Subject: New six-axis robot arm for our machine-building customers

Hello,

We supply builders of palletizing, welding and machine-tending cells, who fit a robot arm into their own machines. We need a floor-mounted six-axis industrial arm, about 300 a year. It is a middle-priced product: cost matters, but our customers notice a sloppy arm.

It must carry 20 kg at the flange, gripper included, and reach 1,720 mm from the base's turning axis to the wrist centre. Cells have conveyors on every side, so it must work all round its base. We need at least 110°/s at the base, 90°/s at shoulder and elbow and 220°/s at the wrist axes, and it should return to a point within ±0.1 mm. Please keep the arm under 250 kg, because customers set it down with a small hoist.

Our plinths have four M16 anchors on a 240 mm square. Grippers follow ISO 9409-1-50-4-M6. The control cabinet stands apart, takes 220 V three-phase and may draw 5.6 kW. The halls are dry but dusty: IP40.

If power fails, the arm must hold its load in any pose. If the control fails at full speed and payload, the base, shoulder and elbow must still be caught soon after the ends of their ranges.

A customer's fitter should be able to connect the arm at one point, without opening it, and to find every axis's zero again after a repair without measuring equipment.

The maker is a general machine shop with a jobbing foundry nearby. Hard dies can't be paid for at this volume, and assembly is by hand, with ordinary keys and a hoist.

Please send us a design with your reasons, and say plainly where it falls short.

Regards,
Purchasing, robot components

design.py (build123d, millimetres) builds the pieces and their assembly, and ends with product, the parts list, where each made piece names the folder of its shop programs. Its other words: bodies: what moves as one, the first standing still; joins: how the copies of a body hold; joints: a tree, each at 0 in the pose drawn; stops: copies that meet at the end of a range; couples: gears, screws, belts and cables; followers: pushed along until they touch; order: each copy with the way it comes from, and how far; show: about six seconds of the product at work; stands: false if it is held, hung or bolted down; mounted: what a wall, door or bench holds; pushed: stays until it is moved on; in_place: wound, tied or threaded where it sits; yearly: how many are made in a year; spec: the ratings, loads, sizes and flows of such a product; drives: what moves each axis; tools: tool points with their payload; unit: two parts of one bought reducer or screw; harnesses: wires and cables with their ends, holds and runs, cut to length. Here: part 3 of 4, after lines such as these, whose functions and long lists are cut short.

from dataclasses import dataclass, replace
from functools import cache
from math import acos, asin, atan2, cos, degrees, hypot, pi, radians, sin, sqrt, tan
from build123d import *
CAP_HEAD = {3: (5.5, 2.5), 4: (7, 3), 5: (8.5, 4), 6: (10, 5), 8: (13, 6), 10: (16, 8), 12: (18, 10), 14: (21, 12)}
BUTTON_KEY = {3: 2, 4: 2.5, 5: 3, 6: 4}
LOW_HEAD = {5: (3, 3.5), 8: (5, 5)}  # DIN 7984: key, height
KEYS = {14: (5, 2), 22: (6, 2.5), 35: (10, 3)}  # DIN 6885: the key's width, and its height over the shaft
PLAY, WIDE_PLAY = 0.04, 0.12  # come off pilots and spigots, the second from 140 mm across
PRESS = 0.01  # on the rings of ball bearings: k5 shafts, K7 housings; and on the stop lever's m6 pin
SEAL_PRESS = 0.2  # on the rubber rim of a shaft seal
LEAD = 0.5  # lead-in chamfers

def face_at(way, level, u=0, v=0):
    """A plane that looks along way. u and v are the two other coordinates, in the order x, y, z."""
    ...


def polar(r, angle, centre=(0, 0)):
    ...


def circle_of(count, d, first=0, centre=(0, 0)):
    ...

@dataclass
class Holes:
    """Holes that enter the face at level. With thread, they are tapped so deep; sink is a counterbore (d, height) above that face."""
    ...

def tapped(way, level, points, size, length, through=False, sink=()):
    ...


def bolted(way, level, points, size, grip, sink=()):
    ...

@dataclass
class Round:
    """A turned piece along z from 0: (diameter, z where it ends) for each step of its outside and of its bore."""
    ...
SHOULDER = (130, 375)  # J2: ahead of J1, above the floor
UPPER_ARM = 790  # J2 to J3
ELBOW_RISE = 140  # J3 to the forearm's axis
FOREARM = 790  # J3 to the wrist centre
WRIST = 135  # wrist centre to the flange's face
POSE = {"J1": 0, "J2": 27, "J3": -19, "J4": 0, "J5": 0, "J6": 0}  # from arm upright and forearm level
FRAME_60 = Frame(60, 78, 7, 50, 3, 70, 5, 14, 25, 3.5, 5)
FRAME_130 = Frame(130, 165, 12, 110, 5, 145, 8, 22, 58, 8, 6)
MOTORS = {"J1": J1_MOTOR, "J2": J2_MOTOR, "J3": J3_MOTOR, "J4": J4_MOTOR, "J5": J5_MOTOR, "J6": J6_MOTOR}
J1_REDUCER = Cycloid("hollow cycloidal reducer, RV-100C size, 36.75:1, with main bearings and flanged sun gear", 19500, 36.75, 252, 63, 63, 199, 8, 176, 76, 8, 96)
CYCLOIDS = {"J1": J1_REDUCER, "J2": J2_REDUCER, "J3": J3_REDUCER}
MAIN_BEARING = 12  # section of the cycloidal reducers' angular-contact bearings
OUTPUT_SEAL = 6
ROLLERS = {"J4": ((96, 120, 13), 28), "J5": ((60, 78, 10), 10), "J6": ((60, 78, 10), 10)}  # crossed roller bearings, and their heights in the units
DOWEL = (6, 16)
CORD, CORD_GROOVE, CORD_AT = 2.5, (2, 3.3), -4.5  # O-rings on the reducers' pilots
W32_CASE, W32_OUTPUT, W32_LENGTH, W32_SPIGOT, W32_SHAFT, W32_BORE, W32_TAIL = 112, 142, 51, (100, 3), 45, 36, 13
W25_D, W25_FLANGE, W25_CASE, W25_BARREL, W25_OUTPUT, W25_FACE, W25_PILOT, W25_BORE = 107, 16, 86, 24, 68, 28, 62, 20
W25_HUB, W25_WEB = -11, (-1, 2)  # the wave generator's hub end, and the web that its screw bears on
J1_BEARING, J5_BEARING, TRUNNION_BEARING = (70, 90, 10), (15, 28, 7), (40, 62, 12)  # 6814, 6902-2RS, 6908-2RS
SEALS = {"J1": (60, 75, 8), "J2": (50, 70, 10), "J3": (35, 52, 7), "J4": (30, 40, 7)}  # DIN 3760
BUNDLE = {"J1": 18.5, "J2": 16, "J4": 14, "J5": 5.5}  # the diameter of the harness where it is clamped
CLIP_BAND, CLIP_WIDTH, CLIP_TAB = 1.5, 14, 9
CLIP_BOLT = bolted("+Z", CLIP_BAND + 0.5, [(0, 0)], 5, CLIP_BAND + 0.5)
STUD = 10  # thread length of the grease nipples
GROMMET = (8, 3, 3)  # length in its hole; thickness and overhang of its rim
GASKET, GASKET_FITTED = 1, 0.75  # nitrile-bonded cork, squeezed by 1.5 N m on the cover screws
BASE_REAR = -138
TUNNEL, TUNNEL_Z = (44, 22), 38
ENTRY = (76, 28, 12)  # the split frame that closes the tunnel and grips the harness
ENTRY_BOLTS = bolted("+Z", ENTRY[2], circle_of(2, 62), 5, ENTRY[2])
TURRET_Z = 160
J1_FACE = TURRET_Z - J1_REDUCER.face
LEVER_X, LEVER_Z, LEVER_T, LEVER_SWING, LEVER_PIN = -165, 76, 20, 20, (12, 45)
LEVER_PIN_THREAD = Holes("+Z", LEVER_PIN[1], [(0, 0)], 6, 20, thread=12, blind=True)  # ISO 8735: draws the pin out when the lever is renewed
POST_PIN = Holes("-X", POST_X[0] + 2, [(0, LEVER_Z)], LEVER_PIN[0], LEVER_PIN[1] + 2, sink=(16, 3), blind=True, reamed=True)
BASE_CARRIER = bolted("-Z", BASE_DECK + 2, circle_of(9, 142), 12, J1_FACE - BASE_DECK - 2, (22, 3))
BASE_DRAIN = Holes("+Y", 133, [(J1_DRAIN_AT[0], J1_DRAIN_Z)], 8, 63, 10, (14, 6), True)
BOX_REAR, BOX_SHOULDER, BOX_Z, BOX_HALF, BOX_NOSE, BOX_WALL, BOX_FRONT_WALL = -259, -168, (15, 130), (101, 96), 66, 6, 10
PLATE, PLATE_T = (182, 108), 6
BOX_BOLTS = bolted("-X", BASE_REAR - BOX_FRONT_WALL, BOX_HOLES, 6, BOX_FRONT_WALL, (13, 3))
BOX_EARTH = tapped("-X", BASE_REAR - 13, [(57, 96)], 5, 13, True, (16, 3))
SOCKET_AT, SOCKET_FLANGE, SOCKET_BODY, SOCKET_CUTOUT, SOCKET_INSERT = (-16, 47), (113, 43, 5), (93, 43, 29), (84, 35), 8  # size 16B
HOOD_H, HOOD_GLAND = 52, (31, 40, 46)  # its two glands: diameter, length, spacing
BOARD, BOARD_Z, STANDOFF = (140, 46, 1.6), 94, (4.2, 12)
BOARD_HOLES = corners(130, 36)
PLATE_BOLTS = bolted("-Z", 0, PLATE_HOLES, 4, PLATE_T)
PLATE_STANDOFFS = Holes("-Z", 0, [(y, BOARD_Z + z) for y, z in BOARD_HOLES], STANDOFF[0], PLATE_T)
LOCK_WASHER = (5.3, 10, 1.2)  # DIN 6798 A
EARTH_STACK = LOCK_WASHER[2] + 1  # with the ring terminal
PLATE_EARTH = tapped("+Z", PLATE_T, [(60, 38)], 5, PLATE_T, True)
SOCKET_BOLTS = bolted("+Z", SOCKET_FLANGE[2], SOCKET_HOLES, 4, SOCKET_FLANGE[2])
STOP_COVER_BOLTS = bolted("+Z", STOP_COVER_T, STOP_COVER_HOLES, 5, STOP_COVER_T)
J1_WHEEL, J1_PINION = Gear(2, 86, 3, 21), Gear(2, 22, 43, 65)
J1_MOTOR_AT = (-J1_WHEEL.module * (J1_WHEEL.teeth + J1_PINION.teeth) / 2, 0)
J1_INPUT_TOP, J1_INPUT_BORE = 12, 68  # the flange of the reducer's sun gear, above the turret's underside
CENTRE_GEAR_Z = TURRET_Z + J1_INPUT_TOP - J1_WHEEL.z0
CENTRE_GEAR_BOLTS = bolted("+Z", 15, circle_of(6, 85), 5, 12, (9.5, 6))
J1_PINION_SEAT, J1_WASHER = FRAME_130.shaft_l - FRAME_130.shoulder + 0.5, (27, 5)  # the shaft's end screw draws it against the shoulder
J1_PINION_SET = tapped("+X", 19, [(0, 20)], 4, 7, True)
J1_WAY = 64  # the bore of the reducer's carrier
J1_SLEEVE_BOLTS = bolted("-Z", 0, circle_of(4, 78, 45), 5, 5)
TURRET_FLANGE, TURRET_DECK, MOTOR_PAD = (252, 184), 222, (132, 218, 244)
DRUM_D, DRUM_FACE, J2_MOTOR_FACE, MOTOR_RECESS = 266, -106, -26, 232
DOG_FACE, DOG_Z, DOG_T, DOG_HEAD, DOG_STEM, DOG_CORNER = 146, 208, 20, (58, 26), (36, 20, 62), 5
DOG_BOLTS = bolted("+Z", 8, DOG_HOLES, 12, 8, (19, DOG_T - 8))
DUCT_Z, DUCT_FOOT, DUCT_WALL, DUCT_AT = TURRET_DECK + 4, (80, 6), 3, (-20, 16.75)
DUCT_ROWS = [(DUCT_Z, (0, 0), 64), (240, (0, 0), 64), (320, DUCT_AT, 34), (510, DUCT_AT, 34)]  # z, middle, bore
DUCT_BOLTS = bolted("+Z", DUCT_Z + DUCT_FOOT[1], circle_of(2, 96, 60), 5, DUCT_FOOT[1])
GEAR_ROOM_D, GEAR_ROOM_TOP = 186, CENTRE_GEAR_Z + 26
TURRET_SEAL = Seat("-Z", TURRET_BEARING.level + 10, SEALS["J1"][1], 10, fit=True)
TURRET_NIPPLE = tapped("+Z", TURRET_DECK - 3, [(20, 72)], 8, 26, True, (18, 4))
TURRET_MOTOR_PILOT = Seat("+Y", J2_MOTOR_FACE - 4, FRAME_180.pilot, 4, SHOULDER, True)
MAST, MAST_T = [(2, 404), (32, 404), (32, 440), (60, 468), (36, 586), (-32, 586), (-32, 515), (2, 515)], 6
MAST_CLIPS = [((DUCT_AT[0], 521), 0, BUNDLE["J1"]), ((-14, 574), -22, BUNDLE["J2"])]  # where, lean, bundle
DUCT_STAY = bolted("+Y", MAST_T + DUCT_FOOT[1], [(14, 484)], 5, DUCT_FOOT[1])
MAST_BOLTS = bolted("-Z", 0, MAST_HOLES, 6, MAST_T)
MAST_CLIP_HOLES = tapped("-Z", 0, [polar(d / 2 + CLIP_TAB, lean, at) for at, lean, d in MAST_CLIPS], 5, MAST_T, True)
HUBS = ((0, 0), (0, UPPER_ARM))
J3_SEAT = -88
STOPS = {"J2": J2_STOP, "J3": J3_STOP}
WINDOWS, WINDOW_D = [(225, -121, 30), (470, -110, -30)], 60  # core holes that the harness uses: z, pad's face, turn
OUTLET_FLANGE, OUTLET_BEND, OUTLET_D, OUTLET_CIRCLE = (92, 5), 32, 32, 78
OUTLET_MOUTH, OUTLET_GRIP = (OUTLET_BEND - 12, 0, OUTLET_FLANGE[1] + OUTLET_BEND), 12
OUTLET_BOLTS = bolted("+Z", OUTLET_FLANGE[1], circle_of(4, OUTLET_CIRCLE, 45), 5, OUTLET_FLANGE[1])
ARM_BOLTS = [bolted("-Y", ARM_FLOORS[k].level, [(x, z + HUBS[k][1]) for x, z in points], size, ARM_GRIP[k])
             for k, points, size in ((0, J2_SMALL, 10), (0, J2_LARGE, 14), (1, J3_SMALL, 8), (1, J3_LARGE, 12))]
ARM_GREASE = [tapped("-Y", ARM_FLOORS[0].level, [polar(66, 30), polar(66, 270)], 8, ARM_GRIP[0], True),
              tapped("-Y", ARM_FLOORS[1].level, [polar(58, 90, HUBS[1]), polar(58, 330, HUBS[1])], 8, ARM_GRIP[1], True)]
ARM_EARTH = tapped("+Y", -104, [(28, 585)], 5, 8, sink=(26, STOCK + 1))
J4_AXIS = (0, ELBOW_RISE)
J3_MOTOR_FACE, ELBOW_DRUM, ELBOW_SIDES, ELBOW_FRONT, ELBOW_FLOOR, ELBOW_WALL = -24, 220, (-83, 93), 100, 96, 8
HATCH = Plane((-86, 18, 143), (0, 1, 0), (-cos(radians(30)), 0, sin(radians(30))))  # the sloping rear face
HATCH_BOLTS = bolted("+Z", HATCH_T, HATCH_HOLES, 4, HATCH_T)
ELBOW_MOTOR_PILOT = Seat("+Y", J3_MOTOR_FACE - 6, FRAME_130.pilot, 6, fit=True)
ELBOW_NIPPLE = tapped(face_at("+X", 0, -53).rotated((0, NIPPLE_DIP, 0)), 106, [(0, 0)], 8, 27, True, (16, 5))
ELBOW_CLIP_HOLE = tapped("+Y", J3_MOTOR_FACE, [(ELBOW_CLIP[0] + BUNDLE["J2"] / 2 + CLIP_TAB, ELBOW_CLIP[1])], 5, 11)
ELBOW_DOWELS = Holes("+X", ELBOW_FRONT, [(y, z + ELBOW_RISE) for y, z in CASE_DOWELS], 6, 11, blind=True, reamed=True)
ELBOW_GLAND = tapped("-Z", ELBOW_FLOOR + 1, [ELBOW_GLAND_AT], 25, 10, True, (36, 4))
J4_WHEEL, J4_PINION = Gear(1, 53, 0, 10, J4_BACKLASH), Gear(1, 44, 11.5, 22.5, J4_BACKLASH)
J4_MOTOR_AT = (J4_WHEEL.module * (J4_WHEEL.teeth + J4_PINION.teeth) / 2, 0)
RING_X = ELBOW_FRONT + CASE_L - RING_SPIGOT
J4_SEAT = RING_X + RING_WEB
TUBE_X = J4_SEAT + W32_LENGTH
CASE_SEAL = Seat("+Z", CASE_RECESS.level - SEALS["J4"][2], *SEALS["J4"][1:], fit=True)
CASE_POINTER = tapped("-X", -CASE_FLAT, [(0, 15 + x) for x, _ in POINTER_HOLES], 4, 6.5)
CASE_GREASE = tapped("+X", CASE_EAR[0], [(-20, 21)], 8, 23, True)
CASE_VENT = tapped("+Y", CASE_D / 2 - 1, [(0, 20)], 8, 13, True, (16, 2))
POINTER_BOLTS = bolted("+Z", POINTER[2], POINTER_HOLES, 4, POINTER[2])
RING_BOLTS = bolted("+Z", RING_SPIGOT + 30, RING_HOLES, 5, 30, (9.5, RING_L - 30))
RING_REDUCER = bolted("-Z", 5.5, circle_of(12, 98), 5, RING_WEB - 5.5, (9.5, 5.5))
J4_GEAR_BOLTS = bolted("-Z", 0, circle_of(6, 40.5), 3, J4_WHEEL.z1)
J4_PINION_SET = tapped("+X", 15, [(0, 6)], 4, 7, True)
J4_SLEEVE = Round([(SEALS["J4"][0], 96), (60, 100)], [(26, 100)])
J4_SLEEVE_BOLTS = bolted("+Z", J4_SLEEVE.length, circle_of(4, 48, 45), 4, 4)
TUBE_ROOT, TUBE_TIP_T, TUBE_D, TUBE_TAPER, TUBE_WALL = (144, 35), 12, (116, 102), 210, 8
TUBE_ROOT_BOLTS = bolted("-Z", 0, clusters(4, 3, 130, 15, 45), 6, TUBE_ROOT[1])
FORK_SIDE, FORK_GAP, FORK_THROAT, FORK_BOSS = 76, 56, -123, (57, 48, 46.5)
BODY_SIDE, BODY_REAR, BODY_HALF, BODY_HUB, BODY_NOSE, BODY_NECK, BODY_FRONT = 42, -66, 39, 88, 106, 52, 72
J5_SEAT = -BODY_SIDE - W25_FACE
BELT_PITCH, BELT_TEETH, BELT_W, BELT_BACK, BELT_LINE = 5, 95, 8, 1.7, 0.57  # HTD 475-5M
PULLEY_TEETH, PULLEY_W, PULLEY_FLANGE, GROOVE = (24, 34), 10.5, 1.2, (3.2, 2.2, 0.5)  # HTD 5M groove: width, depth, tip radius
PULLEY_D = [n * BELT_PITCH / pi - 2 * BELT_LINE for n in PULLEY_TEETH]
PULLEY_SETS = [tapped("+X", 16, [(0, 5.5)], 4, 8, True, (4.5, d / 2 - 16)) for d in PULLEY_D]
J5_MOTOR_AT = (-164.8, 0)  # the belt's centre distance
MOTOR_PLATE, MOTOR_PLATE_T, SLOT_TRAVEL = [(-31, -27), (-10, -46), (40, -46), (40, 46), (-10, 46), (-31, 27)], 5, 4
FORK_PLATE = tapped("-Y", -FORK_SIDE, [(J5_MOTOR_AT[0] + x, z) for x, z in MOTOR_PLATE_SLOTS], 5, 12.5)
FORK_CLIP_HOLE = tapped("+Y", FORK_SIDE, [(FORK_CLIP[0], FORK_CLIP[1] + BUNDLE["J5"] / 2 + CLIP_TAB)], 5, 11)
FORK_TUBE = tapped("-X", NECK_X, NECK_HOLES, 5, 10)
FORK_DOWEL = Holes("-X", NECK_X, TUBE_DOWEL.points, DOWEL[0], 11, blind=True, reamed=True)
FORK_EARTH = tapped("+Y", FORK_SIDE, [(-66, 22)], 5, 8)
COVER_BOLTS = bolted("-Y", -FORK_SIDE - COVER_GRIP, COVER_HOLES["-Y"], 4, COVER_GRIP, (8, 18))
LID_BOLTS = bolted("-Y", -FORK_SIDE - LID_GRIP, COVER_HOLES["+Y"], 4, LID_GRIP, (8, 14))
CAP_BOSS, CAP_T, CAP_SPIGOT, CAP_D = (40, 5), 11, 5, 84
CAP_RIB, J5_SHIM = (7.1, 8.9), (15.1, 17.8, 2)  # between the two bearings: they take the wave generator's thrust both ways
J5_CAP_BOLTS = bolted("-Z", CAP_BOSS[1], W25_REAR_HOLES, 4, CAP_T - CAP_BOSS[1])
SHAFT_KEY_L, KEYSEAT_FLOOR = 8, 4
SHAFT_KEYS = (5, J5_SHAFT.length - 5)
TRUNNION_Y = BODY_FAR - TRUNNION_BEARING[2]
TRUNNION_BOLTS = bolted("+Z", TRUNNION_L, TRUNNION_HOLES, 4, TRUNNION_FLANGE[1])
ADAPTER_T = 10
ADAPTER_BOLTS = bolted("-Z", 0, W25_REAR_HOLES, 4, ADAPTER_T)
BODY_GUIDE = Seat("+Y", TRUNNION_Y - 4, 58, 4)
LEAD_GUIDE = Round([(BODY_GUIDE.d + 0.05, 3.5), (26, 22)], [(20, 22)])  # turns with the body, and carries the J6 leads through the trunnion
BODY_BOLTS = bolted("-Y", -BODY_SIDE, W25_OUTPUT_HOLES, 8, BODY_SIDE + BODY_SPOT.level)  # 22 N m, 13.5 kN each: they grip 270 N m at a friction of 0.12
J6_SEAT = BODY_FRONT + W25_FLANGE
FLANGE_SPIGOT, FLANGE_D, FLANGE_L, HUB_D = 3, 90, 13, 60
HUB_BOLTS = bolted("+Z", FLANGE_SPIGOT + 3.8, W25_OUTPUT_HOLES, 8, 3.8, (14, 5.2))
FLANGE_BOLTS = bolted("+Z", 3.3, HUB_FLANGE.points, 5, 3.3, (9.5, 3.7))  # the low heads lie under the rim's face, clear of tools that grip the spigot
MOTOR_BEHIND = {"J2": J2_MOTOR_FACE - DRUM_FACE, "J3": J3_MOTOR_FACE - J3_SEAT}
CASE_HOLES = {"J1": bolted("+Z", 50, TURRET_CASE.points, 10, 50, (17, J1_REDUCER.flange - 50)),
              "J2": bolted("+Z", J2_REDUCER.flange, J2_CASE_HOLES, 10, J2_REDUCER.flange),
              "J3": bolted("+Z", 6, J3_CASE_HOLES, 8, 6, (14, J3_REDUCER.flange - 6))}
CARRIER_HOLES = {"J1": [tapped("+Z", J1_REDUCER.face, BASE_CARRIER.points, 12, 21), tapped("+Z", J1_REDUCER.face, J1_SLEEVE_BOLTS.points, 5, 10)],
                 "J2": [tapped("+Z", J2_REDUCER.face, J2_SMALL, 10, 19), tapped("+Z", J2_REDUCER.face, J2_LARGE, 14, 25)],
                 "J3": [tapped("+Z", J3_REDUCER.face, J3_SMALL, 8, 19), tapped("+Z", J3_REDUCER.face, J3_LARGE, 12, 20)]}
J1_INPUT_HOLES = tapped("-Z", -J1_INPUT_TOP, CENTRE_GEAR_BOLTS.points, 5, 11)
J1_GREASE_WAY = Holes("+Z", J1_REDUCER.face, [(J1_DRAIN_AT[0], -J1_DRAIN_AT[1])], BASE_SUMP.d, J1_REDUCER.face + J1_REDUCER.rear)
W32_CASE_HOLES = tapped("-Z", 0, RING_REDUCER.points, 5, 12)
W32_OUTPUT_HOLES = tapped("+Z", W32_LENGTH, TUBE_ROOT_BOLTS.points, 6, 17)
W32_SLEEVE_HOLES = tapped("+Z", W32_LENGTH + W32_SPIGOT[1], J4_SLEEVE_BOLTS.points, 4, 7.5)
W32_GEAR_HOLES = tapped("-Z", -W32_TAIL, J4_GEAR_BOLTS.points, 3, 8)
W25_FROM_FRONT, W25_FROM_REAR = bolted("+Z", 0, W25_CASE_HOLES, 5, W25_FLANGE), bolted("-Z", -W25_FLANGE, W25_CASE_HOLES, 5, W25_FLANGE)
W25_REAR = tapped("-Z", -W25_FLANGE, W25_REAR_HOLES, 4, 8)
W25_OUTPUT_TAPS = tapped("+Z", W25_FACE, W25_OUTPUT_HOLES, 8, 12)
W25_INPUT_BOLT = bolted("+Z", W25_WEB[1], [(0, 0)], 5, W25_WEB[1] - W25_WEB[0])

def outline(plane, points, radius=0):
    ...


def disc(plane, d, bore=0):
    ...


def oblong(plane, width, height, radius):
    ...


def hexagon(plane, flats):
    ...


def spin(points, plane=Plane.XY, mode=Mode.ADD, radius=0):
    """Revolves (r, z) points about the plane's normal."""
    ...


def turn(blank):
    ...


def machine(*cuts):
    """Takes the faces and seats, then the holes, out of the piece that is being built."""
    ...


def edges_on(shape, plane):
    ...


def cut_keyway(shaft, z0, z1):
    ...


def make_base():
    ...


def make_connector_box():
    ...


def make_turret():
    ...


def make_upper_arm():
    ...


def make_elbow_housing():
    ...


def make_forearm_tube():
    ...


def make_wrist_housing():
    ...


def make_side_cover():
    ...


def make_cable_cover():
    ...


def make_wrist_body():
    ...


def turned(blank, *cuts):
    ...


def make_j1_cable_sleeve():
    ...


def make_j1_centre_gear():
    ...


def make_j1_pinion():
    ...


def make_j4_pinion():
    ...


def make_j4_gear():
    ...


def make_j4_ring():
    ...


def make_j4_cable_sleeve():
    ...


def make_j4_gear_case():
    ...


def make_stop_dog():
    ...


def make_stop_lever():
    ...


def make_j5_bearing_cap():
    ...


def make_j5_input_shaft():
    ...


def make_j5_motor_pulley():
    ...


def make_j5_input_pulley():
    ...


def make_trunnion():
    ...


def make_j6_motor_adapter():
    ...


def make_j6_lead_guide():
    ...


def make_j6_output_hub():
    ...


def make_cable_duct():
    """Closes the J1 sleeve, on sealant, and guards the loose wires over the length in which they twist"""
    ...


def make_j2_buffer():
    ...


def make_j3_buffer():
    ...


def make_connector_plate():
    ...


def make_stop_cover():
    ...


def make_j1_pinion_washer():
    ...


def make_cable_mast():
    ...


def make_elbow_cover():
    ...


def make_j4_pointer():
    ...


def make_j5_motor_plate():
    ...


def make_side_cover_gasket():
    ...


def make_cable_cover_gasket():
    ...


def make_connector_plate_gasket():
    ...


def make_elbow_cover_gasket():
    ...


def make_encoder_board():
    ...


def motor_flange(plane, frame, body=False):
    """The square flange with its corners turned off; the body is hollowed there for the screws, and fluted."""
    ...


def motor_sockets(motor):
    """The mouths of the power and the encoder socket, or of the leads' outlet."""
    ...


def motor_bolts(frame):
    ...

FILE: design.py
def make_brake(motor):
    with BuildPart() as brake:
        extrude(motor_flange(Plane.XY.offset(-motor.stator), motor.brake_frame, True), -motor.brake)
        extrude(disc(face_at("-Z", -motor.stator), 13), motor.brake, mode=Mode.SUBTRACT)
        extrude(disc(face_at("-Z", -motor.stator), 0.7 * motor.brake_frame.side + 2), 4.4, mode=Mode.SUBTRACT)
        if motor.sockets == "round":
            extrude(disc(motor_sockets(motor)[0], 23), -19)  # M23
            extrude(oblong(motor_sockets(motor)[0].offset(-15), 28, 28, 3), -4)
    return brake.part


def make_encoder(motor):
    (d, length), top = motor.encoder, face_at("-Z", -motor.stator - motor.brake)
    with BuildPart() as encoder:
        extrude(disc(top, d), length)
        fillet(edges_on(encoder.part, top.offset(length)), 4)
        extrude(disc(top, 38), 8, mode=Mode.SUBTRACT)
        if motor.sockets == "round":
            extrude(disc(motor_sockets(motor)[1], 12), -15)  # M12
    return encoder.part


def shaft_end(frame):
    return tapped("+Z", frame.shaft_l, [(0, 0)], frame.end_screw, 2 * frame.end_screw + 4)


def make_rotor(motor):
    """Shaft with its key, magnets, brake disc and code disc."""
    frame, (d, length), rear = motor.frame, motor.rotor, -motor.stator - motor.brake
    width, height = KEYS[frame.shaft]
    with BuildPart() as rotor:
        for size, z0, z1 in ((12, rear - 5, 0), (34, rear - 5, rear - 3), (0.7 * motor.brake_frame.side, -motor.stator - 4.2, -motor.stator - 0.2),
                             (frame.shaft + 3, -motor.stator - 1, frame.shoulder), (d, -(motor.stator + length) / 2, (length - motor.stator) / 2)):
            extrude(disc(face_at("+Z", z0), size), z1 - z0)
        turn(Round([(frame.shaft - 0.02, frame.shaft_l)]))
        extrude(oblong(face_at("+X", frame.shaft / 2 - 2, 0, (frame.shaft_l + frame.shoulder) / 2), width, frame.shaft_l - frame.shoulder - 2, width / 2 - 0.1), height + 2)
        machine(shaft_end(frame))
    return rotor.part


# ---------------------------------------------------------------- reducers; their teeth and rollers are not drawn

def main_bearings(unit):
    """Outside diameter, and the height of each bearing's rear face."""
    return unit.pilot - 10, (-unit.pilot_l if unit is not J1_REDUCER else 0, unit.face - 26 - MAIN_BEARING)


def make_cycloid_case(joint):
    unit = CYCLOIDS[joint]
    (d, (low, high)), r, groove = main_bearings(unit), (unit.pilot - WIDE_PLAY) / 2, CORD_GROOVE
    with BuildPart() as case:
        spin([(d / 2, -unit.pilot_l), (r - 1, -unit.pilot_l), (r, 1 - unit.pilot_l), (r, 0), (unit.d / 2 - 1, 0), (unit.d / 2, 1), (unit.d / 2, unit.flange - 1),
              (unit.d / 2 - 1, unit.flange), (r, unit.flange), (r, unit.front), (d / 2, unit.front), (d / 2, high), (d / 2 - 4, high),
              (d / 2 - 4, low + MAIN_BEARING), (d / 2, low + MAIN_BEARING)])
        extrude(disc(face_at("+Z", CORD_AT), unit.d, unit.pilot - 2 * groove[0]), groove[1] / 2, both=True, mode=Mode.SUBTRACT)
        machine(CASE_HOLES[joint])
    return case.part

def make_cycloid_carrier(joint):
    unit = CYCLOIDS[joint]
    (d, (low, high)), r = main_bearings(unit), (unit.carrier - WIDE_PLAY) / 2
    seat, top = d / 2 - MAIN_BEARING - 0.03, high + MAIN_BEARING + 0.05
    with BuildPart() as carrier:
        spin([(0, -unit.rear), (seat + 5, -unit.rear), (seat + 5, low - 0.05), (seat, low - 0.05), (seat, low + MAIN_BEARING + 0.5), (seat + 7.5, low + MAIN_BEARING + 0.5),
              (seat + 7.5, high - 0.5), (seat, high - 0.5), (seat, top), (r, top), (r, unit.face - 1), (r - 1, unit.face), (0, unit.face)])
        for size, z0, z1 in input_steps(joint):
            extrude(disc(face_at("+Z", z0), size + 0.1), z1 - z0 + 0.1, mode=Mode.SUBTRACT)
        extrude(disc(face_at("+Z", 0), J1_WAY if joint == "J1" else MOTORS[joint].frame.shaft + 0.1), unit.face, mode=Mode.SUBTRACT)
        if joint == "J1":
            machine(J1_GREASE_WAY)
        else:  # the three crankshafts' bores
            machine(Holes("+Z", unit.face, circle_of(3, unit.carrier * 0.6, 30 if joint == "J2" else 90), unit.carrier / 4, 10))
        machine(*CARRIER_HOLES[joint])
    return carrier.part


def input_steps(joint):
    """(diameter, from, to) of a cycloidal reducer's input gear."""
    unit, frame = CYCLOIDS[joint], MOTORS[joint].frame
    if joint == "J1":
        return [(unit.bore, -J1_INPUT_TOP, 16)]
    start = -MOTOR_BEHIND[joint]
    return [(unit.bore, start + frame.shoulder, start + frame.shaft_l + 6), (frame.shaft, start + frame.shaft_l + 6, unit.face - 10)]


def input_bolt(joint):
    frame, end = MOTORS[joint].frame, input_steps(joint)[-1][2]
    return bolted("+Z", end, [(0, 0)], frame.end_screw, end + MOTOR_BEHIND[joint] - frame.shaft_l)


def make_cycloid_input(joint):
    frame = MOTORS[joint].frame
    with BuildPart() as gear:
        for size, z0, z1 in input_steps(joint):
            extrude(disc(face_at("+Z", z0), size, J1_INPUT_BORE if joint == "J1" else 0), z1 - z0)
        if joint == "J1":
            machine(J1_INPUT_HOLES)
        else:
            extrude(disc(face_at("+Z", -MOTOR_BEHIND[joint]), frame.shaft), frame.shaft_l, mode=Mode.SUBTRACT)
            cut_keyway(frame.shaft, -MOTOR_BEHIND[joint], frame.shaft_l - MOTOR_BEHIND[joint])
            machine(input_bolt(joint))
    return gear.part


def make_ring(bore, d, width):
    with BuildPart() as ring:
        extrude(disc(Plane.XY, d, bore), width)
        chamfer(ring.edges().filter_by(GeomType.CIRCLE), 0.3)
    return ring.part


def make_main_bearing(joint):
    d = main_bearings(CYCLOIDS[joint])[0]
    return make_ring(d - 2 * MAIN_BEARING, d, MAIN_BEARING)


def make_output_seal(joint):
    return make_lip_seal(CYCLOIDS[joint].carrier - WIDE_PLAY, main_bearings(CYCLOIDS[joint])[0], OUTPUT_SEAL, 0)


def make_w32_circular_spline():
    with BuildPart() as case:
        spin([(W32_SHAFT / 2 + 0.04, 0), (W32_CASE / 2 - 1, 0), ((W32_CASE - PLAY) / 2, 1), ((W32_CASE - PLAY) / 2, 28), (48, 28), (48, 42), (41, 42), (41, 5), (W32_SHAFT / 2 + 0.04, 5)])
        machine(W32_CASE_HOLES)
    return case.part


def make_w32_flexspline():
    r, top = W32_OUTPUT / 2, W32_LENGTH + W32_SPIGOT[1]
    spigot = (W32_SPIGOT[0] - PLAY) / 2
    with BuildPart() as output:
        spin([(39.5, 6), (40.5, 6), (40.5, 43), (57, 43), (57, 41.05), (60.03, 41.05), (60.03, 27.95), (57, 27.95), (57, 24), (r, 24), (r, W32_LENGTH), (spigot, W32_LENGTH),
              (spigot, top - LEAD), (spigot - LEAD, top), (SEALS["J4"][0] / 2 + 0.02, top), (SEALS["J4"][0] / 2 + 0.02, 43), (39.5, 43)])
        machine(W32_OUTPUT_HOLES, W32_SLEEVE_HOLES)
    return output.part


def make_w32_wave_generator():
    with BuildPart() as generator:
        extrude(disc(face_at("+Z", -W32_TAIL), W32_SHAFT, W32_BORE), W32_TAIL + 42.8)
        extrude(disc(face_at("+Z", 5.1), 78.9, W32_BORE), 16)
        machine(W32_GEAR_HOLES)
    return generator.part


def make_w25_circular_spline():
    r = (W25_CASE - PLAY) / 2
    with BuildPart() as case:
        spin([(W25_PILOT / 2, -W25_FLANGE), (W25_D / 2 - LEAD, -W25_FLANGE), (W25_D / 2, LEAD - W25_FLANGE), (W25_D / 2, -LEAD), (W25_D / 2 - LEAD, 0), (r, 0),
              (r, W25_BARREL - 1), (r - 1, W25_BARREL), (W25_OUTPUT / 2 + 0.5, W25_BARREL), (W25_OUTPUT / 2 + 0.5, 20),
              (39, 20), (39, 10), (32, 10), (32, 6), (30.3, 6), (30.3, -10.5), (W25_PILOT / 2, -10.5)])
        machine(W25_FROM_FRONT, W25_REAR)
    return case.part


def make_w25_flexspline():
    r = (W25_OUTPUT - PLAY) / 2
    with BuildPart() as output:
        spin([(29, -10), (29.97, -10), (29.97, 8), (31.5, 8), (31.5, 9.95), (29.97, 9.95), (29.97, 20.05), (r, 20.05), (r, W25_FACE - LEAD), (r - LEAD, W25_FACE),
              (W25_BORE / 2, W25_FACE), (W25_BORE / 2, 8), (29, 8)])
        machine(W25_OUTPUT_TAPS)
    return output.part


def make_w25_wave_generator():
    with BuildPart() as generator:
        r = FRAME_60.shaft / 2
        spin([(r, W25_HUB), (8.7, W25_HUB), (8.7, -10), (28.95, -10), (28.95, 0), (12, 0), (12, W25_WEB[1]), (0, W25_WEB[1]), (0, W25_WEB[0]), (r, W25_WEB[0])])
        cut_keyway(FRAME_60.shaft, W25_HUB, W25_WEB[0])
        machine(W25_INPUT_BOLT)
    return generator.part


# ---------------------------------------------------------------- other bought parts

def make_race(bearing, outer):
    bore, d, width = bearing
    between, groove, play = bore + 0.32 * (d - bore), 0.12 * (d - bore), 0.06 * outer
    with BuildPart() as race:
        add(make_ring(between + play, d, width) if outer else make_ring(bore, between, width))
        extrude(disc(face_at("+Z", width / 2), between + 1, between - groove + play), (width / 2 - play) / 2, both=True, mode=Mode.ADD if outer else Mode.SUBTRACT)
    return race.part


def make_lip_seal(shaft, d, width, press=SEAL_PRESS):
    r, lip = (d + press) / 2, shaft / 2 - 0.42
    with BuildPart() as seal:
        spin([(lip + 1, 0), (r, 0), (r, width), (r - 1.5, width), (r - 1.5, 1.5), (lip + 2.2, 1.5), (lip + 1.8, width - 1), (lip + 0.6, width - 1), (lip, width - 2), (lip, width - 2.6)])
    return seal.part


def make_o_ring(joint):
    with BuildPart() as ring:
        Torus(CYCLOIDS[joint].pilot / 2 - CORD_GROOVE[0] + CORD / 2, CORD / 2)
    return ring.part


@cache
def make_screw(standard, d, length):
    with BuildPart() as screw:
        r, tip = d / 2, min(0.12 * d, 0.6)
        shank = [(0, -length), (r - tip, -length), (r, tip - length), (r, 0)]
        if standard in ("ISO4762", "DIN7984"):
            head, (key, top) = CAP_HEAD[d][0], (CAP_HEAD[d][1], d) if standard == "ISO4762" else LOW_HEAD[d]
            spin([*shank, (head / 2, 0), (head / 2, 0.9 * top), (0.45 * head, top), (0, top)])
        elif standard == "ISO7380":
            head, key, top = min(1.9 * d, 10.5), BUTTON_KEY[d], 0.55 * d
            spin([*shank, (head / 2, 0), (head / 2, 0.15 * top), (0.45 * head, 0.4 * top), (0.2 * head, top), (0, top)])
        else:
            key, top = d / 2, 0
            spin([*shank, (0, 0)])
        extrude(hexagon(face_at("-Z", top), key), 0.55 * top or 0.39 * length, mode=Mode.SUBTRACT)
    return screw.part


def make_pin(d, length):
    return turned(Round([(d, length)]))


def make_stop_lever_pin():
    """The air flat is left off"""
    return turned(Round([(LEVER_PIN[0] + PRESS, LEVER_PIN[1])]), LEVER_PIN_THREAD)


def make_standoff():
    with BuildPart() as standoff:
        extrude(disc(Plane.XY, STANDOFF[0], 3), STANDOFF[1])
    return standoff.part


def make_key():
    width, _ = KEYS[FRAME_60.shaft]
    with BuildPart() as key:
        with BuildSketch():
            SlotOverall(SHAFT_KEY_L - PLAY, width - 0.01, rotation=90)
        extrude(amount=width)
    return key.part


def make_belt():
    """Round the input pulley at the origin and the motor's; teeth are drawn on the free spans."""
    small, large = (d / 2 for d in PULLEY_D)
    angle = 90 + degrees(asin((small - large) / J5_MOTOR_AT[0]))
    with BuildPart() as belt:
        with BuildSketch():
            for back, mode in ((BELT_BACK, Mode.ADD), (0, Mode.SUBTRACT)):
                a, b = polar(large + back, angle), polar(small + back, angle, J5_MOTOR_AT)
                with BuildLine():
                    ThreePointArc((a[0], -a[1]), (large + back, 0), a)
                    Line(a, b)
                    ThreePointArc(b, (J5_MOTOR_AT[0] - small - back, 0), (b[0], -b[1]))
                    Line((b[0], -b[1]), (a[0], -a[1]))
                make_face(mode=mode)
            teeth = [polar(k * BELT_PITCH, angle + 90, polar(large - 0.55, angle)) for k in range(3, 31)]
            with Locations(*teeth, *[(x, -y) for x, y in teeth]):
                Circle(1.5)
        extrude(amount=BELT_W)
    return belt.part


def make_grommet(hole, bundle):
    length, rim, overhang = GROMMET
    return turned(Round([(hole + SEAL_PRESS, length), (hole + 2 * overhang, length + rim)], [(bundle, length + rim)]))


def make_cable_entry():
    """Frame and rubber insert are one solid"""
    with BuildPart() as entry:
        extrude(oblong(Plane.XY, *ENTRY[:2], 5), ENTRY[2])
        extrude(disc(Plane.XY, BUNDLE["J1"]), ENTRY[2], mode=Mode.SUBTRACT)
        machine(ENTRY_BOLTS)
    return entry.part


def make_grease_nipple():
    with BuildPart() as nipple:
        spin([(0, -STUD), (4, -STUD), (4, 6), (6, 7), (6, 19), (4, 22), (0, 22)])
        extrude(hexagon(Plane.XY, 12), 6)
    return nipple.part


def make_cable_clip(bundle):
    """DIN 3016: the screw on z, the bundle along y. Band and lining are one solid"""
    with BuildPart() as clip:
        with BuildSketch(Plane.XZ):
            with Locations((-bundle / 2 - CLIP_TAB, 0)):
                Rectangle(bundle / 2 + CLIP_TAB + 6, CLIP_BAND + 0.5, align=Align.MIN)
            with Locations(clip_centre(bundle)[::2]):
                Circle(bundle / 2 + CLIP_BAND - 0.1)
                Circle(bundle / 2, mode=Mode.SUBTRACT)
        extrude(amount=CLIP_WIDTH / 2, both=True)
        machine(CLIP_BOLT)
    return clip.part


def clip_centre(bundle):
    return -bundle / 2 - CLIP_TAB, 0, bundle / 2 + CLIP_BAND


def make_cable_outlet():
    """A split 90 degree flange fitting. Its mouth looks along +x and grips the harness."""
    mouth = face_at("+X", OUTLET_MOUTH[0], 0, OUTLET_MOUTH[2])
    with BuildPart() as outlet:
        extrude(disc(Plane.XY, OUTLET_FLANGE[0]), OUTLET_FLANGE[1])
        extrude(disc(face_at("+Z", 0, OUTLET_MOUTH[0] - OUTLET_BEND), OUTLET_D - 4), OUTLET_FLANGE[1], mode=Mode.SUBTRACT)
        revolve(disc(mouth, OUTLET_D, OUTLET_D - 4), Axis((OUTLET_MOUTH[0], 0, OUTLET_FLANGE[1]), (0, -1, 0)), 90)
        extrude(disc(mouth, OUTLET_D + 2, BUNDLE["J2"]), OUTLET_GRIP)
        machine(OUTLET_BOLTS)
    return outlet.part


def make_cable_gland():
    with BuildPart() as gland:
        spin([(10, -8), (12.5, -8), (12.5, 16), (9, 20), (BUNDLE["J4"] / 2, 20), (BUNDLE["J4"] / 2, 8), (10, 4)])
        with BuildSketch():
            RegularPolygon(14.5, 6, major_radius=False)
            Circle(12, mode=Mode.SUBTRACT)
        extrude(amount=5)
    return gland.part


def make_base_socket():
    """Bulkhead housing with its insert and locking lever."""
    width, height, depth = SOCKET_BODY
    with BuildPart() as socket:
        extrude(oblong(Plane.XY, *SOCKET_FLANGE[:2], 4), SOCKET_FLANGE[2])
        extrude(oblong(Plane.XY, width, height, 5), depth)
        extrude(oblong(Plane.XY, SOCKET_CUTOUT[0] - 2, SOCKET_CUTOUT[1] - 2, 3), -SOCKET_INSERT)
        lever = [(height / 2 - 2, 14), (height / 2 + 10, 22), (height / 2 + 12, 82), (height / 2 + 6, 82), (height / 2 + 3, 28), (height / 2 - 2, 26)]
        extrude(outline(Plane.YZ, lever, 2), width / 2 - 6, both=True)
        machine(SOCKET_BOLTS)
    return socket.part


def make_plug_hood():
    width, height, _ = SOCKET_BODY
    d, length, spacing = HOOD_GLAND
    with BuildPart() as hood:
        extrude(oblong(Plane.XY, width, height, 5), 14)
        extrude(oblong(Plane.XY.offset(14), width - 2, height - 1, 6), HOOD_H - 14, taper=1.5)
        for x in (-spacing / 2, spacing / 2):
            extrude(hexagon(face_at("+Z", HOOD_H, x), d + 5), 6)
            spin([(0, 0), (d / 2 + 1, 0), (d / 2 - 1, length), (9, length), (9, 12), (0, 12)], face_at("+Z", HOOD_H, x))
    return hood.part


# ---------------------------------------------------------------- where each copy stands

def at(frame, way, level, u=0, v=0, turned_by=0):
    return frame * face_at(way, level, u, v).location * Rot(Z=turned_by)


def up(place, *heights):
    return [place * Pos(Z=z) for z in heights]


def into(frame, *patterns, above=0):
    return [frame * mouth for holes in patterns for mouth in holes.mouths(above)]


FLOOR = Location()
TURRET = Rot(Z=POSE["J1"])
ARM = TURRET * Pos(SHOULDER[0], 0, SHOULDER[1]) * Rot(Y=-POSE["J2"])
ELBOW = ARM * Pos(Z=UPPER_ARM) * Rot(Y=-POSE["J3"])
FORE = ELBOW * Pos(Z=ELBOW_RISE) * Rot(X=POSE["J4"])
FORK = FORE * Pos(X=FOREARM)
HAND = FORK * Rot(Y=-POSE["J5"])
TOOL = HAND * Rot(X=POSE["J6"])

BACK_PLATE = at(FLOOR, "+X", BOX_REAR - GASKET_FITTED - PLATE_T)
SOCKET = at(FLOOR, "-X", BOX_REAR - GASKET_FITTED - PLATE_T, *SOCKET_AT, 180)
ENTRY_AT = at(FLOOR, "-X", BASE_REAR, 0, TUNNEL_Z)
LEVER = at(FLOOR, "+X", LEVER_X - LEVER_T / 2, 0, LEVER_Z, -LEVER_SWING)
CENTRE = at(TURRET, "+Z", CENTRE_GEAR_Z, turned_by=180 / J1_WHEEL.teeth)
SLEEVE_1 = at(FLOOR, "+Z", J1_FACE - J1_SLEEVE_BOLTS.depth)
DOG = at(TURRET, "+X", DOG_FACE, 0, DOG_Z)
MAST_AT = at(TURRET, "-Y", MAST_T)
GEAR_CASE = at(ELBOW, "+X", ELBOW_FRONT, *J4_AXIS)
RING = at(ELBOW, "+X", RING_X, *J4_AXIS)
GEAR_4 = at(ELBOW, "+X", J4_SEAT - W32_TAIL - J4_WHEEL.z1, *J4_AXIS)
POINTER_AT = GEAR_CASE * CASE_POINTER.mouths()[0] * Rot(Z=-90)
SLEEVE_4 = at(FORE, "+X", TUBE_X + W32_SPIGOT[1] - J4_SLEEVE.outside[0][1])
TUBE = at(FORE, "+X", TUBE_X)
CAP = at(FORK, "+Y", J5_SEAT - W25_FLANGE - CAP_T)
CAP_BEARINGS = up(CAP, 0, J5_BEARING[2] + J5_SHIM[2])
SHAFT = CAP * Pos(Z=-PULLEY_W - 1)
PULLEY_AT = [SHAFT * Pos(J5_MOTOR_AT[0], 0, -0.5), at(SHAFT, "-Z", PULLEY_W)]
TRUNNION_AT = at(FORK, "+Y", TRUNNION_Y)
SIDE_COVER, CABLE_COVER = (FORK * Rot(X=angle) * Pos(Y=-GASKET_FITTED) for angle in (0, 180))
ADAPTER = at(HAND, "+X", BODY_FRONT - ADAPTER_T)
FLANGE = at(TOOL, "+X", WRIST - FLANGE_L)
HUB = at(TOOL, "+X", J6_SEAT + W25_FACE - FLANGE_SPIGOT)
GUIDE = at(HAND, "+Y", BODY_GUIDE.level)
EARTHS = {name: into(frame, hole)[0] for name, frame, hole in (("plate", BACK_PLATE, PLATE_EARTH), ("box", FLOOR, BOX_EARTH), ("arm", ARM, ARM_EARTH), ("forearm", FORK, FORK_EARTH))}
OUTLETS = [at(ARM, "+Y", y, 0, z, -90 - angle) for z, y, angle in WINDOWS]
CLIPS = {**{name: ("turret", bundle, at(TURRET, "+Y", MAST_T, *hole, -lean))
            for name, (_, lean, bundle), hole in zip(("Turret clip", "Shoulder clip"), MAST_CLIPS, MAST_CLIP_HOLES.points)},
         "Elbow clip": ("elbow", BUNDLE["J2"], ELBOW * ELBOW_CLIP_HOLE.mouths()[0]),
         "Wrist clip": ("forearm", BUNDLE["J5"], FORK * FORK_CLIP_HOLE.mouths()[0] * Rot(Z=-90))}

LINKS = ["base", "turret", "upper arm", "elbow", "forearm", "wrist", "flange"]
DRIVE_ON = {"J1": "turret", "J2": "turret", "J3": "elbow", "J4": "elbow", "J5": "forearm", "J6": "wrist"}  # carries motor and reducer case
OUTPUT_ON = {"J1": "base", "J2": "upper arm", "J3": "upper arm", "J4": "forearm", "J5": "wrist", "J6": "flange"}
INPUT_ON = {j: f"{j} input" if j in ("J1", "J4", "J5") else f"{j} rotor" for j in POSE}
REDUCER_AT = {"J1": at(TURRET, "-Z", TURRET_Z), "J2": at(TURRET, "-Y", DRUM_FACE, *SHOULDER), "J3": at(ELBOW, "-Y", J3_SEAT),
              "J4": at(ELBOW, "+X", J4_SEAT, *J4_AXIS), "J5": at(FORK, "+Y", J5_SEAT), "J6": at(HAND, "+X", J6_SEAT)}
OUTPUT_AT = {"J1": at(FLOOR, "-Z", TURRET_Z), "J2": at(ARM, "-Y", DRUM_FACE), "J3": at(ARM, "-Y", J3_SEAT, *HUBS[1]),
             "J4": at(FORE, "+X", J4_SEAT), "J5": at(HAND, "+Y", J5_SEAT), "J6": at(TOOL, "+X", J6_SEAT)}
ROTOR_AT = {"J1": at(TURRET, "-Z", MOTOR_PAD[2], *J1_MOTOR_AT), "J2": at(TURRET, "-Y", J2_MOTOR_FACE, *SHOULDER), "J3": at(ELBOW, "-Y", J3_MOTOR_FACE),
            "J4": at(GEAR_CASE, "+Z", 0, *J4_MOTOR_AT, 180 / J4_PINION.teeth), "J5": at(FORK, "-Y", -FORK_SIDE, *J5_MOTOR_AT), "J6": ADAPTER}
MOTOR_AT = {j: ROTOR_AT[j] * Rot(Z=angle) for j, angle in zip(POSE, (-90, 180, 180, -180 / J4_PINION.teeth, 180, 0))}

# name: body, places
COPIES = {
    "Base": ("base", [FLOOR]), "Connector box": ("base", [FLOOR]), "Connector plate": ("base", [BACK_PLATE]),
    "Stop cover": ("base", up(FLOOR, BOX_Z[1])),
    "Stop lever": ("stop lever", [LEVER]), "Stop lever pin": ("base", into(FLOOR, POST_PIN, above=-LEVER_PIN[1])),
    "Cable entry": ("base", [ENTRY_AT]), "Connector plate gasket": ("base", [at(FLOOR, "+X", BOX_REAR - GASKET)]),
    "Base socket": ("base", [SOCKET]), "Plug hood": ("base", up(SOCKET, SOCKET_BODY[2])),
    "Earth lock washer": ("base", [EARTHS["plate"], EARTHS["box"]]), "Arm earth lock washer": ("upper arm", [EARTHS["arm"]]),
    "Board standoff": ("base", [BACK_PLATE * Pos(p) for p in PLATE_STANDOFFS.points]),
    "Encoder board": ("base", [BACK_PLATE * Pos(0, BOARD_Z, STANDOFF[1])]),
    "J1 cable sleeve": ("base", [SLEEVE_1]), "J1 centre gear": ("J1 input", [CENTRE]),
    "J1 pinion": ("J1 rotor", up(ROTOR_AT["J1"], FRAME_130.shoulder)),
    "J1 pinion washer": ("J1 rotor", up(ROTOR_AT["J1"], FRAME_130.shoulder + J1_PINION_SEAT)),
    "Cable duct": ("turret", [TURRET]), "Duct grommet": ("turret", [at(TURRET, "+Z", DUCT_ROWS[-1][0] - GROMMET[0], *DUCT_AT)]),
    "J1 gear bearing inner": ("J1 input", up(TURRET, GEAR_ROOM_TOP)), "J1 gear bearing outer": ("turret", up(TURRET, GEAR_ROOM_TOP)),
    "Turret": ("turret", [TURRET]), "Stop dog": ("turret", [DOG]), "Cable mast": ("turret", [MAST_AT]),
    "J1 grease nipple": ("turret", into(TURRET, TURRET_NIPPLE)),
    "J1 lip seal": ("turret", [at(TURRET, "-Z", TURRET_SEAL.level)]),
    "J2 lip seal": ("turret", [at(TURRET, "-Y", TURRET_MOTOR_PILOT.level, *SHOULDER)]),
    "Upper arm": ("upper arm", [ARM]), "Cable outlet": ("upper arm", OUTLETS),
    **{f"{j} buffer": ("upper arm", [ARM * stop.plane(way).location for way in (1, -1)]) for j, stop in STOPS.items()},
    "Elbow housing": ("elbow", [ELBOW]), "Elbow cover": ("elbow", [at(ELBOW, HATCH, GASKET_FITTED)]), "Elbow cover gasket": ("elbow", [at(ELBOW, HATCH, 0)]),
    "J3 lip seal": ("elbow", [at(ELBOW, "-Y", ELBOW_MOTOR_PILOT.level)]),
    "J3 grease nipple": ("elbow", into(ELBOW, ELBOW_NIPPLE)), "Cable gland": ("elbow", into(ELBOW, ELBOW_GLAND)),
    "J4 gear case": ("elbow", [GEAR_CASE]), "J4 dowel": ("elbow", into(ELBOW, ELBOW_DOWELS, above=-9)),
    "J4 lip seal": ("elbow", up(GEAR_CASE, CASE_SEAL.level)), "J4 ring": ("elbow", [RING]), "J4 pointer": ("elbow", [POINTER_AT]),
    "J4 pinion": ("J4 rotor", up(ROTOR_AT["J4"], FRAME_60.shoulder)), "J4 gear": ("J4 input", [GEAR_4]),
    "J4 cable sleeve": ("forearm", [SLEEVE_4]), "Forearm tube": ("forearm", [TUBE]), "Wrist housing": ("forearm", [FORK]),
    "Side cover": ("forearm", [SIDE_COVER]), "Cable cover": ("forearm", [CABLE_COVER]),
    "Side cover gasket": ("forearm", [at(FORK, "-Y", -FORK_SIDE)]), "Cable cover gasket": ("forearm", [at(FORK, "+Y", FORK_SIDE)]),
    "J5 motor plate": ("forearm", [ROTOR_AT["J5"]]), "J5 bearing cap": ("forearm", [CAP]), "J5 input shaft": ("J5 input", [SHAFT]),
    "J5 shaft bearing inner": ("J5 input", CAP_BEARINGS), "J5 shaft bearing outer": ("forearm", CAP_BEARINGS),
    "J5 shim ring": ("J5 input", up(CAP, J5_BEARING[2])),
    "J5 shaft key": ("J5 input", [at(SHAFT, "+X", KEYSEAT_FLOOR, 0, z) for z in SHAFT_KEYS]),
    "J5 motor pulley": ("J5 rotor", PULLEY_AT[:1]), "J5 input pulley": ("J5 input", PULLEY_AT[1:]),
    "J5 belt": ("forearm", up(PULLEY_AT[1], PULLEY_FLANGE + 0.3)),
    "Wrist body": ("wrist", [HAND]), "Trunnion": ("forearm", [TRUNNION_AT]),
    "Trunnion bearing inner": ("forearm", [TRUNNION_AT]), "Trunnion bearing outer": ("wrist", [TRUNNION_AT]),
    "Wrist dowel": ("forearm", into(FORK, FORK_DOWEL, above=-10)), "Forearm earth lock washer": ("forearm", [EARTHS["forearm"]]),
    "J6 lead guide": ("wrist", [GUIDE]), "J6 lead grommet": ("wrist", up(GUIDE, LEAD_GUIDE.length - GROMMET[0])),
    "J6 motor adapter": ("wrist", [ADAPTER]), "J6 output hub": ("flange", [HUB]), "Tool flange": ("flange", [FLANGE]),
    **{name: (body, [place]) for name, (body, _, place) in CLIPS.items()},
}
for j in POSE:
    COPIES |= {f"{j} motor {part}": (DRIVE_ON[j], [MOTOR_AT[j]]) for part in ("stator", "brake", "encoder")}
    COPIES[f"{j} motor rotor"] = (f"{j} rotor", [ROTOR_AT[j]])
    if j in CYCLOIDS:
        COPIES |= {f"{j} reducer case": (DRIVE_ON[j], [REDUCER_AT[j]]), f"{j} reducer carrier": (OUTPUT_ON[j], [OUTPUT_AT[j]]),
                   f"{j} reducer input": (INPUT_ON[j], [REDUCER_AT[j] * Rot(Z=-180 / J1_WHEEL.teeth if j == "J1" else 0)]),
                   f"{j} main bearing": (DRIVE_ON[j], up(REDUCER_AT[j], *main_bearings(CYCLOIDS[j])[1])),
                   f"{j} output seal": (DRIVE_ON[j], up(REDUCER_AT[j], CYCLOIDS[j].front - OUTPUT_SEAL)),
                   f"{j} O-ring": (DRIVE_ON[j], up(REDUCER_AT[j], CORD_AT))}
    else:
        COPIES |= {f"{j} circular spline": (DRIVE_ON[j], [REDUCER_AT[j]]), f"{j} flexspline": (OUTPUT_ON[j], [OUTPUT_AT[j]]),
                   f"{j} wave generator": (INPUT_ON[j], [REDUCER_AT[j]]),
                   f"{j} crossed roller bearing": (DRIVE_ON[j], up(REDUCER_AT[j], ROLLERS[j][1]))}

# name: standard part, body, places
SCREWS = {
    "Box screw": ("ISO4762 M6x20", "base", into(FLOOR, BOX_BOLTS)),
    "Plate screw": ("ISO4762 M4x16", "base", into(BACK_PLATE, PLATE_BOLTS)),
    "Socket screw": ("ISO4762 M4x10", "base", into(SOCKET, SOCKET_BOLTS)),
    "Earth screw": ("ISO4762 M5x8", "base", up(EARTHS["plate"], EARTH_STACK) + up(EARTHS["box"], EARTH_STACK)),
    "Arm earth screw": ("ISO4762 M5x8", "upper arm", up(EARTHS["arm"], EARTH_STACK)),
    "Forearm earth screw": ("ISO4762 M5x8", "forearm", up(EARTHS["forearm"], EARTH_STACK)),
    "Board screw": ("ISO7380 M3x6", "base", [COPIES["Encoder board"][1][0] * Pos(*p, BOARD[2]) for p in BOARD_HOLES]),
    "Stop cover screw": ("ISO4762 M5x10", "base", into(Pos(Z=BOX_Z[1]), STOP_COVER_BOLTS)),
    "Entry screw": ("ISO4762 M5x20", "base", into(ENTRY_AT, ENTRY_BOLTS)),
    "J1 carrier screw": ("ISO4762 M12x35", "base", into(FLOOR, BASE_CARRIER)),
    "J1 sleeve screw": ("ISO4762 M5x12", "base", into(SLEEVE_1, J1_SLEEVE_BOLTS)),
    "J1 gear screw, thread lock": ("ISO4762 M5x20", "J1 input", into(CENTRE, CENTRE_GEAR_BOLTS)),
    "J1 case screw": ("ISO4762 M10x65", "turret", into(REDUCER_AT["J1"], CASE_HOLES["J1"])),
    "J1 drain plug": ("ISO4026 M8x8", "base", into(FLOOR, BASE_DRAIN)),
    "J1 pinion screw, thread lock": ("ISO4762 M6x16", "J1 rotor", up(COPIES["J1 pinion washer"][1][0], J1_WASHER[1])),
    "J1 set screw, thread lock": ("ISO4026 M4x5", "J1 rotor", into(COPIES["J1 pinion"][1][0], J1_PINION_SET, above=-0.5)),
    "Dog screw, thread lock": ("ISO4762 M12x25", "turret", into(DOG, DOG_BOLTS)),
    "Mast screw, thread lock": ("ISO7380 M6x16", "turret", into(MAST_AT, MAST_BOLTS)),
    "Duct screw, thread lock": ("ISO4762 M5x12", "turret", into(TURRET, DUCT_BOLTS, DUCT_STAY)),
    "Buffer screw, thread lock": ("ISO4762 M6x20", "upper arm", [p for j, stop in STOPS.items() for place in COPIES[f"{j} buffer"][1] for p in into(place, stop.bolt)]),
    "J2 case screw": ("ISO4762 M10x30", "turret", into(REDUCER_AT["J2"], CASE_HOLES["J2"])),
    "J2 input screw, thread lock": ("ISO4762 M8x55", "J2 rotor", into(REDUCER_AT["J2"], input_bolt("J2"))),
    "J2 outer screw": ("ISO4762 M10x35", "upper arm", into(ARM, ARM_BOLTS[0])),
    "J2 inner screw": ("ISO4762 M14x40", "upper arm", into(ARM, ARM_BOLTS[1])),
    "J3 outer screw": ("ISO4762 M8x40", "upper arm", into(ARM, ARM_BOLTS[2])),
    "J3 inner screw": ("ISO4762 M12x40", "upper arm", into(ARM, ARM_BOLTS[3])),
    "Grease plug": ("ISO4026 M8x8", "upper arm", into(ARM, *ARM_GREASE)),
    "Outlet screw": ("ISO4762 M5x16", "upper arm", [p for outlet in OUTLETS for p in into(outlet, OUTLET_BOLTS)]),
    "J3 case screw": ("ISO4762 M8x20", "elbow", into(REDUCER_AT["J3"], CASE_HOLES["J3"])),
    "J3 input screw, thread lock": ("ISO4762 M6x30", "J3 rotor", into(REDUCER_AT["J3"], input_bolt("J3"))),

    "Elbow cover screw": ("ISO4762 M4x10", "elbow", into(COPIES["Elbow cover"][1][0], HATCH_BOLTS)),
    "J4 ring screw": ("ISO4762 M5x70", "elbow", into(RING, RING_BOLTS)),
    "J4 case screw": ("ISO4762 M5x16", "elbow", into(RING, RING_REDUCER)),
    "J4 grease plug": ("ISO4026 M8x8", "elbow", into(GEAR_CASE, CASE_GREASE)),
    "J4 vent plug": ("ISO4762 M8x10", "elbow", into(GEAR_CASE, CASE_VENT)),
    "Pointer screw": ("ISO7380 M4x8", "elbow", into(POINTER_AT, POINTER_BOLTS)),
    "J4 gear screw, thread lock": ("ISO4762 M3x16", "J4 input", into(GEAR_4, J4_GEAR_BOLTS)),
    "J4 set screw, thread lock": ("ISO4026 M4x6", "J4 rotor", into(COPIES["J4 pinion"][1][0], J4_PINION_SET)),
    "J4 sleeve screw": ("ISO4762 M4x10", "forearm", into(SLEEVE_4, J4_SLEEVE_BOLTS)),
    "Tube root screw": ("ISO4762 M6x50", "forearm", into(at(TUBE, "-Z", TUBE_ROOT[1]), TUBE_ROOT_BOLTS)),
    "Tube tip screw": ("ISO4762 M5x20", "forearm", into(FORK, FORK_TUBE, above=TUBE_TIP_T)),
    "J5 case screw": ("ISO4762 M5x25", "forearm", into(REDUCER_AT["J5"], W25_FROM_REAR)),
    "J5 cap screw": ("ISO4762 M4x12", "forearm", into(CAP, J5_CAP_BOLTS)),
    "J5 input screw, thread lock": ("ISO4762 M5x12", "J5 input", into(REDUCER_AT["J5"], W25_INPUT_BOLT)),
    "J5 plate screw": ("ISO4762 M5x12", "forearm", into(FORK, FORK_PLATE, above=MOTOR_PLATE_T)),
    "J5 motor set screw, thread lock": ("ISO4026 M4x6", "J5 rotor", into(PULLEY_AT[0], PULLEY_SETS[0], above=-1)),
    "J5 input set screw, thread lock": ("ISO4026 M4x6", "J5 input", into(PULLEY_AT[1], PULLEY_SETS[1], above=-1)),
    "J5 output screw, thread lock": ("DIN7984 M8x16", "wrist", into(OUTPUT_AT["J5"], W25_OUTPUT_TAPS, above=BODY_BOLTS.depth)),
    "Trunnion screw": ("ISO4762 M4x12", "forearm", into(TRUNNION_AT, TRUNNION_BOLTS)),
    "Cover screw, thread lock": ("ISO4762 M4x25", "forearm", into(SIDE_COVER, COVER_BOLTS)),
    "Cable cover screw, thread lock": ("ISO4762 M4x16", "forearm", into(CABLE_COVER, LID_BOLTS)),
    "Adapter screw": ("ISO4762 M4x16", "wrist", into(ADAPTER, ADAPTER_BOLTS)),
    "J6 case screw": ("ISO4762 M5x25", "wrist", into(REDUCER_AT["J6"], W25_FROM_FRONT)),
    "J6 input screw, thread lock": ("ISO4762 M5x12", "J6 rotor", into(REDUCER_AT["J6"], W25_INPUT_BOLT)),
    "J6 output screw, thread lock": ("DIN7984 M8x12", "flange", into(HUB, HUB_BOLTS)),
    "Flange screw": ("DIN7984 M5x10", "flange", into(FLANGE, FLANGE_BOLTS)),
    **{f"{j} motor screw": (f"ISO4762 {size}", DRIVE_ON[j], into(MOTOR_AT[j], motor_bolts(MOTORS[j].frame)))
       for j, size in zip(POSE, ("M8x25", "M12x35", "M8x25", "M5x16", "M5x12", "M5x16"))},
    **{f"{name} screw": ("ISO4762 M5x10" if body != "turret" else "ISO4762 M5x8", body, into(place, CLIP_BOLT)) for name, (body, _, place) in CLIPS.items()},
}
COPIES |= {name: (body, places) for name, (_, body, places) in SCREWS.items()}


def placed(name, piece):
    return [place * piece for place in COPIES[name][1]]


def screws(name):
    standard, size = SCREWS[name][0].split(" M")
    return placed(name, make_screw(standard, *map(int, size.split("x"))))


if __name__ == "__main__":
    assembly = Compound(children=[
        *placed("Base", make_base()),  # Base
        *placed("Connector box", make_connector_box()),  # Connector box
        *placed("Connector plate", make_connector_plate()),  # Connector plate
        *placed("Connector plate gasket", make_connector_plate_gasket()),  # Connector plate gasket
        *placed("Stop cover", make_stop_cover()),  # Stop cover
        *placed("Stop lever", make_stop_lever()),  # Stop lever
        *placed("Stop lever pin", make_stop_lever_pin()),  # Stop lever pin
        *placed("Base socket", make_base_socket()),  # Base socket
        *placed("Plug hood", make_plug_hood()),  # Plug hood
        *placed("Earth lock washer", make_ring(*LOCK_WASHER)),  # Earth lock washer
        *placed("Arm earth lock washer", make_ring(*LOCK_WASHER)),  # Arm earth lock washer
        *placed("Forearm earth lock washer", make_ring(*LOCK_WASHER)),  # Forearm earth lock washer
        *placed("Board standoff", make_standoff()),  # Board standoff
        *placed("Encoder board", make_encoder_board()),  # Encoder board
        *placed("J1 cable sleeve", make_j1_cable_sleeve()),  # J1 cable sleeve
        *placed("J1 centre gear", make_j1_centre_gear()),  # J1 centre gear
        *placed("J1 pinion", make_j1_pinion()),  # J1 pinion
        *placed("J1 pinion washer", make_j1_pinion_washer()),  # J1 pinion washer
        *placed("J1 gear bearing inner", make_race(J1_BEARING, False)),  # J1 gear bearing inner
        *placed("J1 gear bearing outer", make_race(J1_BEARING, True)),  # J1 gear bearing outer
        *placed("Turret", make_turret()),  # Turret
        *placed("Stop dog", make_stop_dog()),  # Stop dog
        *placed("Cable mast", make_cable_mast()),  # Cable mast
        *placed("Cable duct", make_cable_duct()),  # Cable duct
        *placed("Duct grommet", make_grommet(DUCT_ROWS[-1][2], BUNDLE["J1"])),  # Duct grommet
        *placed("J1 grease nipple", make_grease_nipple()),  # J1 grease nipple
        *placed("J2 buffer", make_j2_buffer()),  # J2 buffer
        *placed("J1 lip seal", make_lip_seal(*SEALS["J1"])),  # J1 lip seal
        *placed("J2 lip seal", make_lip_seal(*SEALS["J2"])),  # J2 lip seal
        *placed("Upper arm", make_upper_arm()),  # Upper arm
        *placed("Cable outlet", make_cable_outlet()),  # Cable outlet
        *placed("Elbow housing", make_elbow_housing()),  # Elbow housing
        *placed("Elbow cover", make_elbow_cover()),  # Elbow cover
        *placed("Elbow cover gasket", make_elbow_cover_gasket()),  # Elbow cover gasket
        *placed("J3 lip seal", make_lip_seal(*SEALS["J3"])),  # J3 lip seal
        *placed("J3 buffer", make_j3_buffer()),  # J3 buffer
        *placed("J3 grease nipple", make_grease_nipple()),  # J3 grease nipple
        *placed("Cable gland", make_cable_gland()),  # Cable gland
        *placed("J4 gear case", make_j4_gear_case()),  # J4 gear case
        *placed("J4 dowel", make_pin(*DOWEL)),  # J4 dowel
        *placed("J4 lip seal", make_lip_seal(*SEALS["J4"])),  # J4 lip seal
        *placed("J4 ring", make_j4_ring()),  # J4 ring
        *placed("J4 pointer", make_j4_pointer()),  # J4 pointer
        *placed("J4 pinion", make_j4_pinion()),  # J4 pinion
        *placed("J4 gear", make_j4_gear()),  # J4 gear
        *placed("J4 cable sleeve", make_j4_cable_sleeve()),  # J4 cable sleeve
        *placed("Forearm tube", make_forearm_tube()),  # Forearm tube
        *placed("Wrist housing", make_wrist_housing()),  # Wrist housing
        *placed("Wrist dowel", make_pin(*DOWEL)),  # Wrist dowel
        *placed("Side cover", make_side_cover()),  # Side cover
        *placed("Side cover gasket", make_side_cover_gasket()),  # Side cover gasket
        *placed("Cable cover gasket", make_cable_cover_gasket()),  # Cable cover gasket
        *placed("J5 motor plate", make_j5_motor_plate()),  # J5 motor plate
        *placed("J5 bearing cap", make_j5_bearing_cap()),  # J5 bearing cap
        *placed("J5 input shaft", make_j5_input_shaft()),  # J5 input shaft
        *placed("J5 shaft bearing inner", make_race(J5_BEARING, False)),  # J5 shaft bearing inner
        *placed("J5 shaft bearing outer", make_race(J5_BEARING, True)),  # J5 shaft bearing outer
        *placed("J5 shim ring", make_ring(*J5_SHIM)),  # J5 shim ring
        *placed("J5 shaft key", make_key()),  # J5 shaft key
        *placed("J5 motor pulley", make_j5_motor_pulley()),  # J5 motor pulley
        *placed("J5 input pulley", make_j5_input_pulley()),  # J5 input pulley
        *placed("J5 belt", make_belt()),  # J5 belt
        *placed("Wrist body", make_wrist_body()),  # Wrist body
        *placed("Trunnion", make_trunnion()),  # Trunnion
        *placed("Cable cover", make_cable_cover()),  # Cable cover
        *placed("Trunnion bearing inner", make_race(TRUNNION_BEARING, False)),  # Trunnion bearing inner
        *placed("Trunnion bearing outer", make_race(TRUNNION_BEARING, True)),  # Trunnion bearing outer
        *placed("J6 motor adapter", make_j6_motor_adapter()),  # J6 motor adapter
        *placed("J6 lead guide", make_j6_lead_guide()),  # J6 lead guide
        *placed("J6 lead grommet", make_grommet(LEAD_GUIDE.inside[0][0], BUNDLE["J5"])),  # J6 lead grommet
        *placed("J6 output hub", make_j6_output_hub()),  # J6 output hub
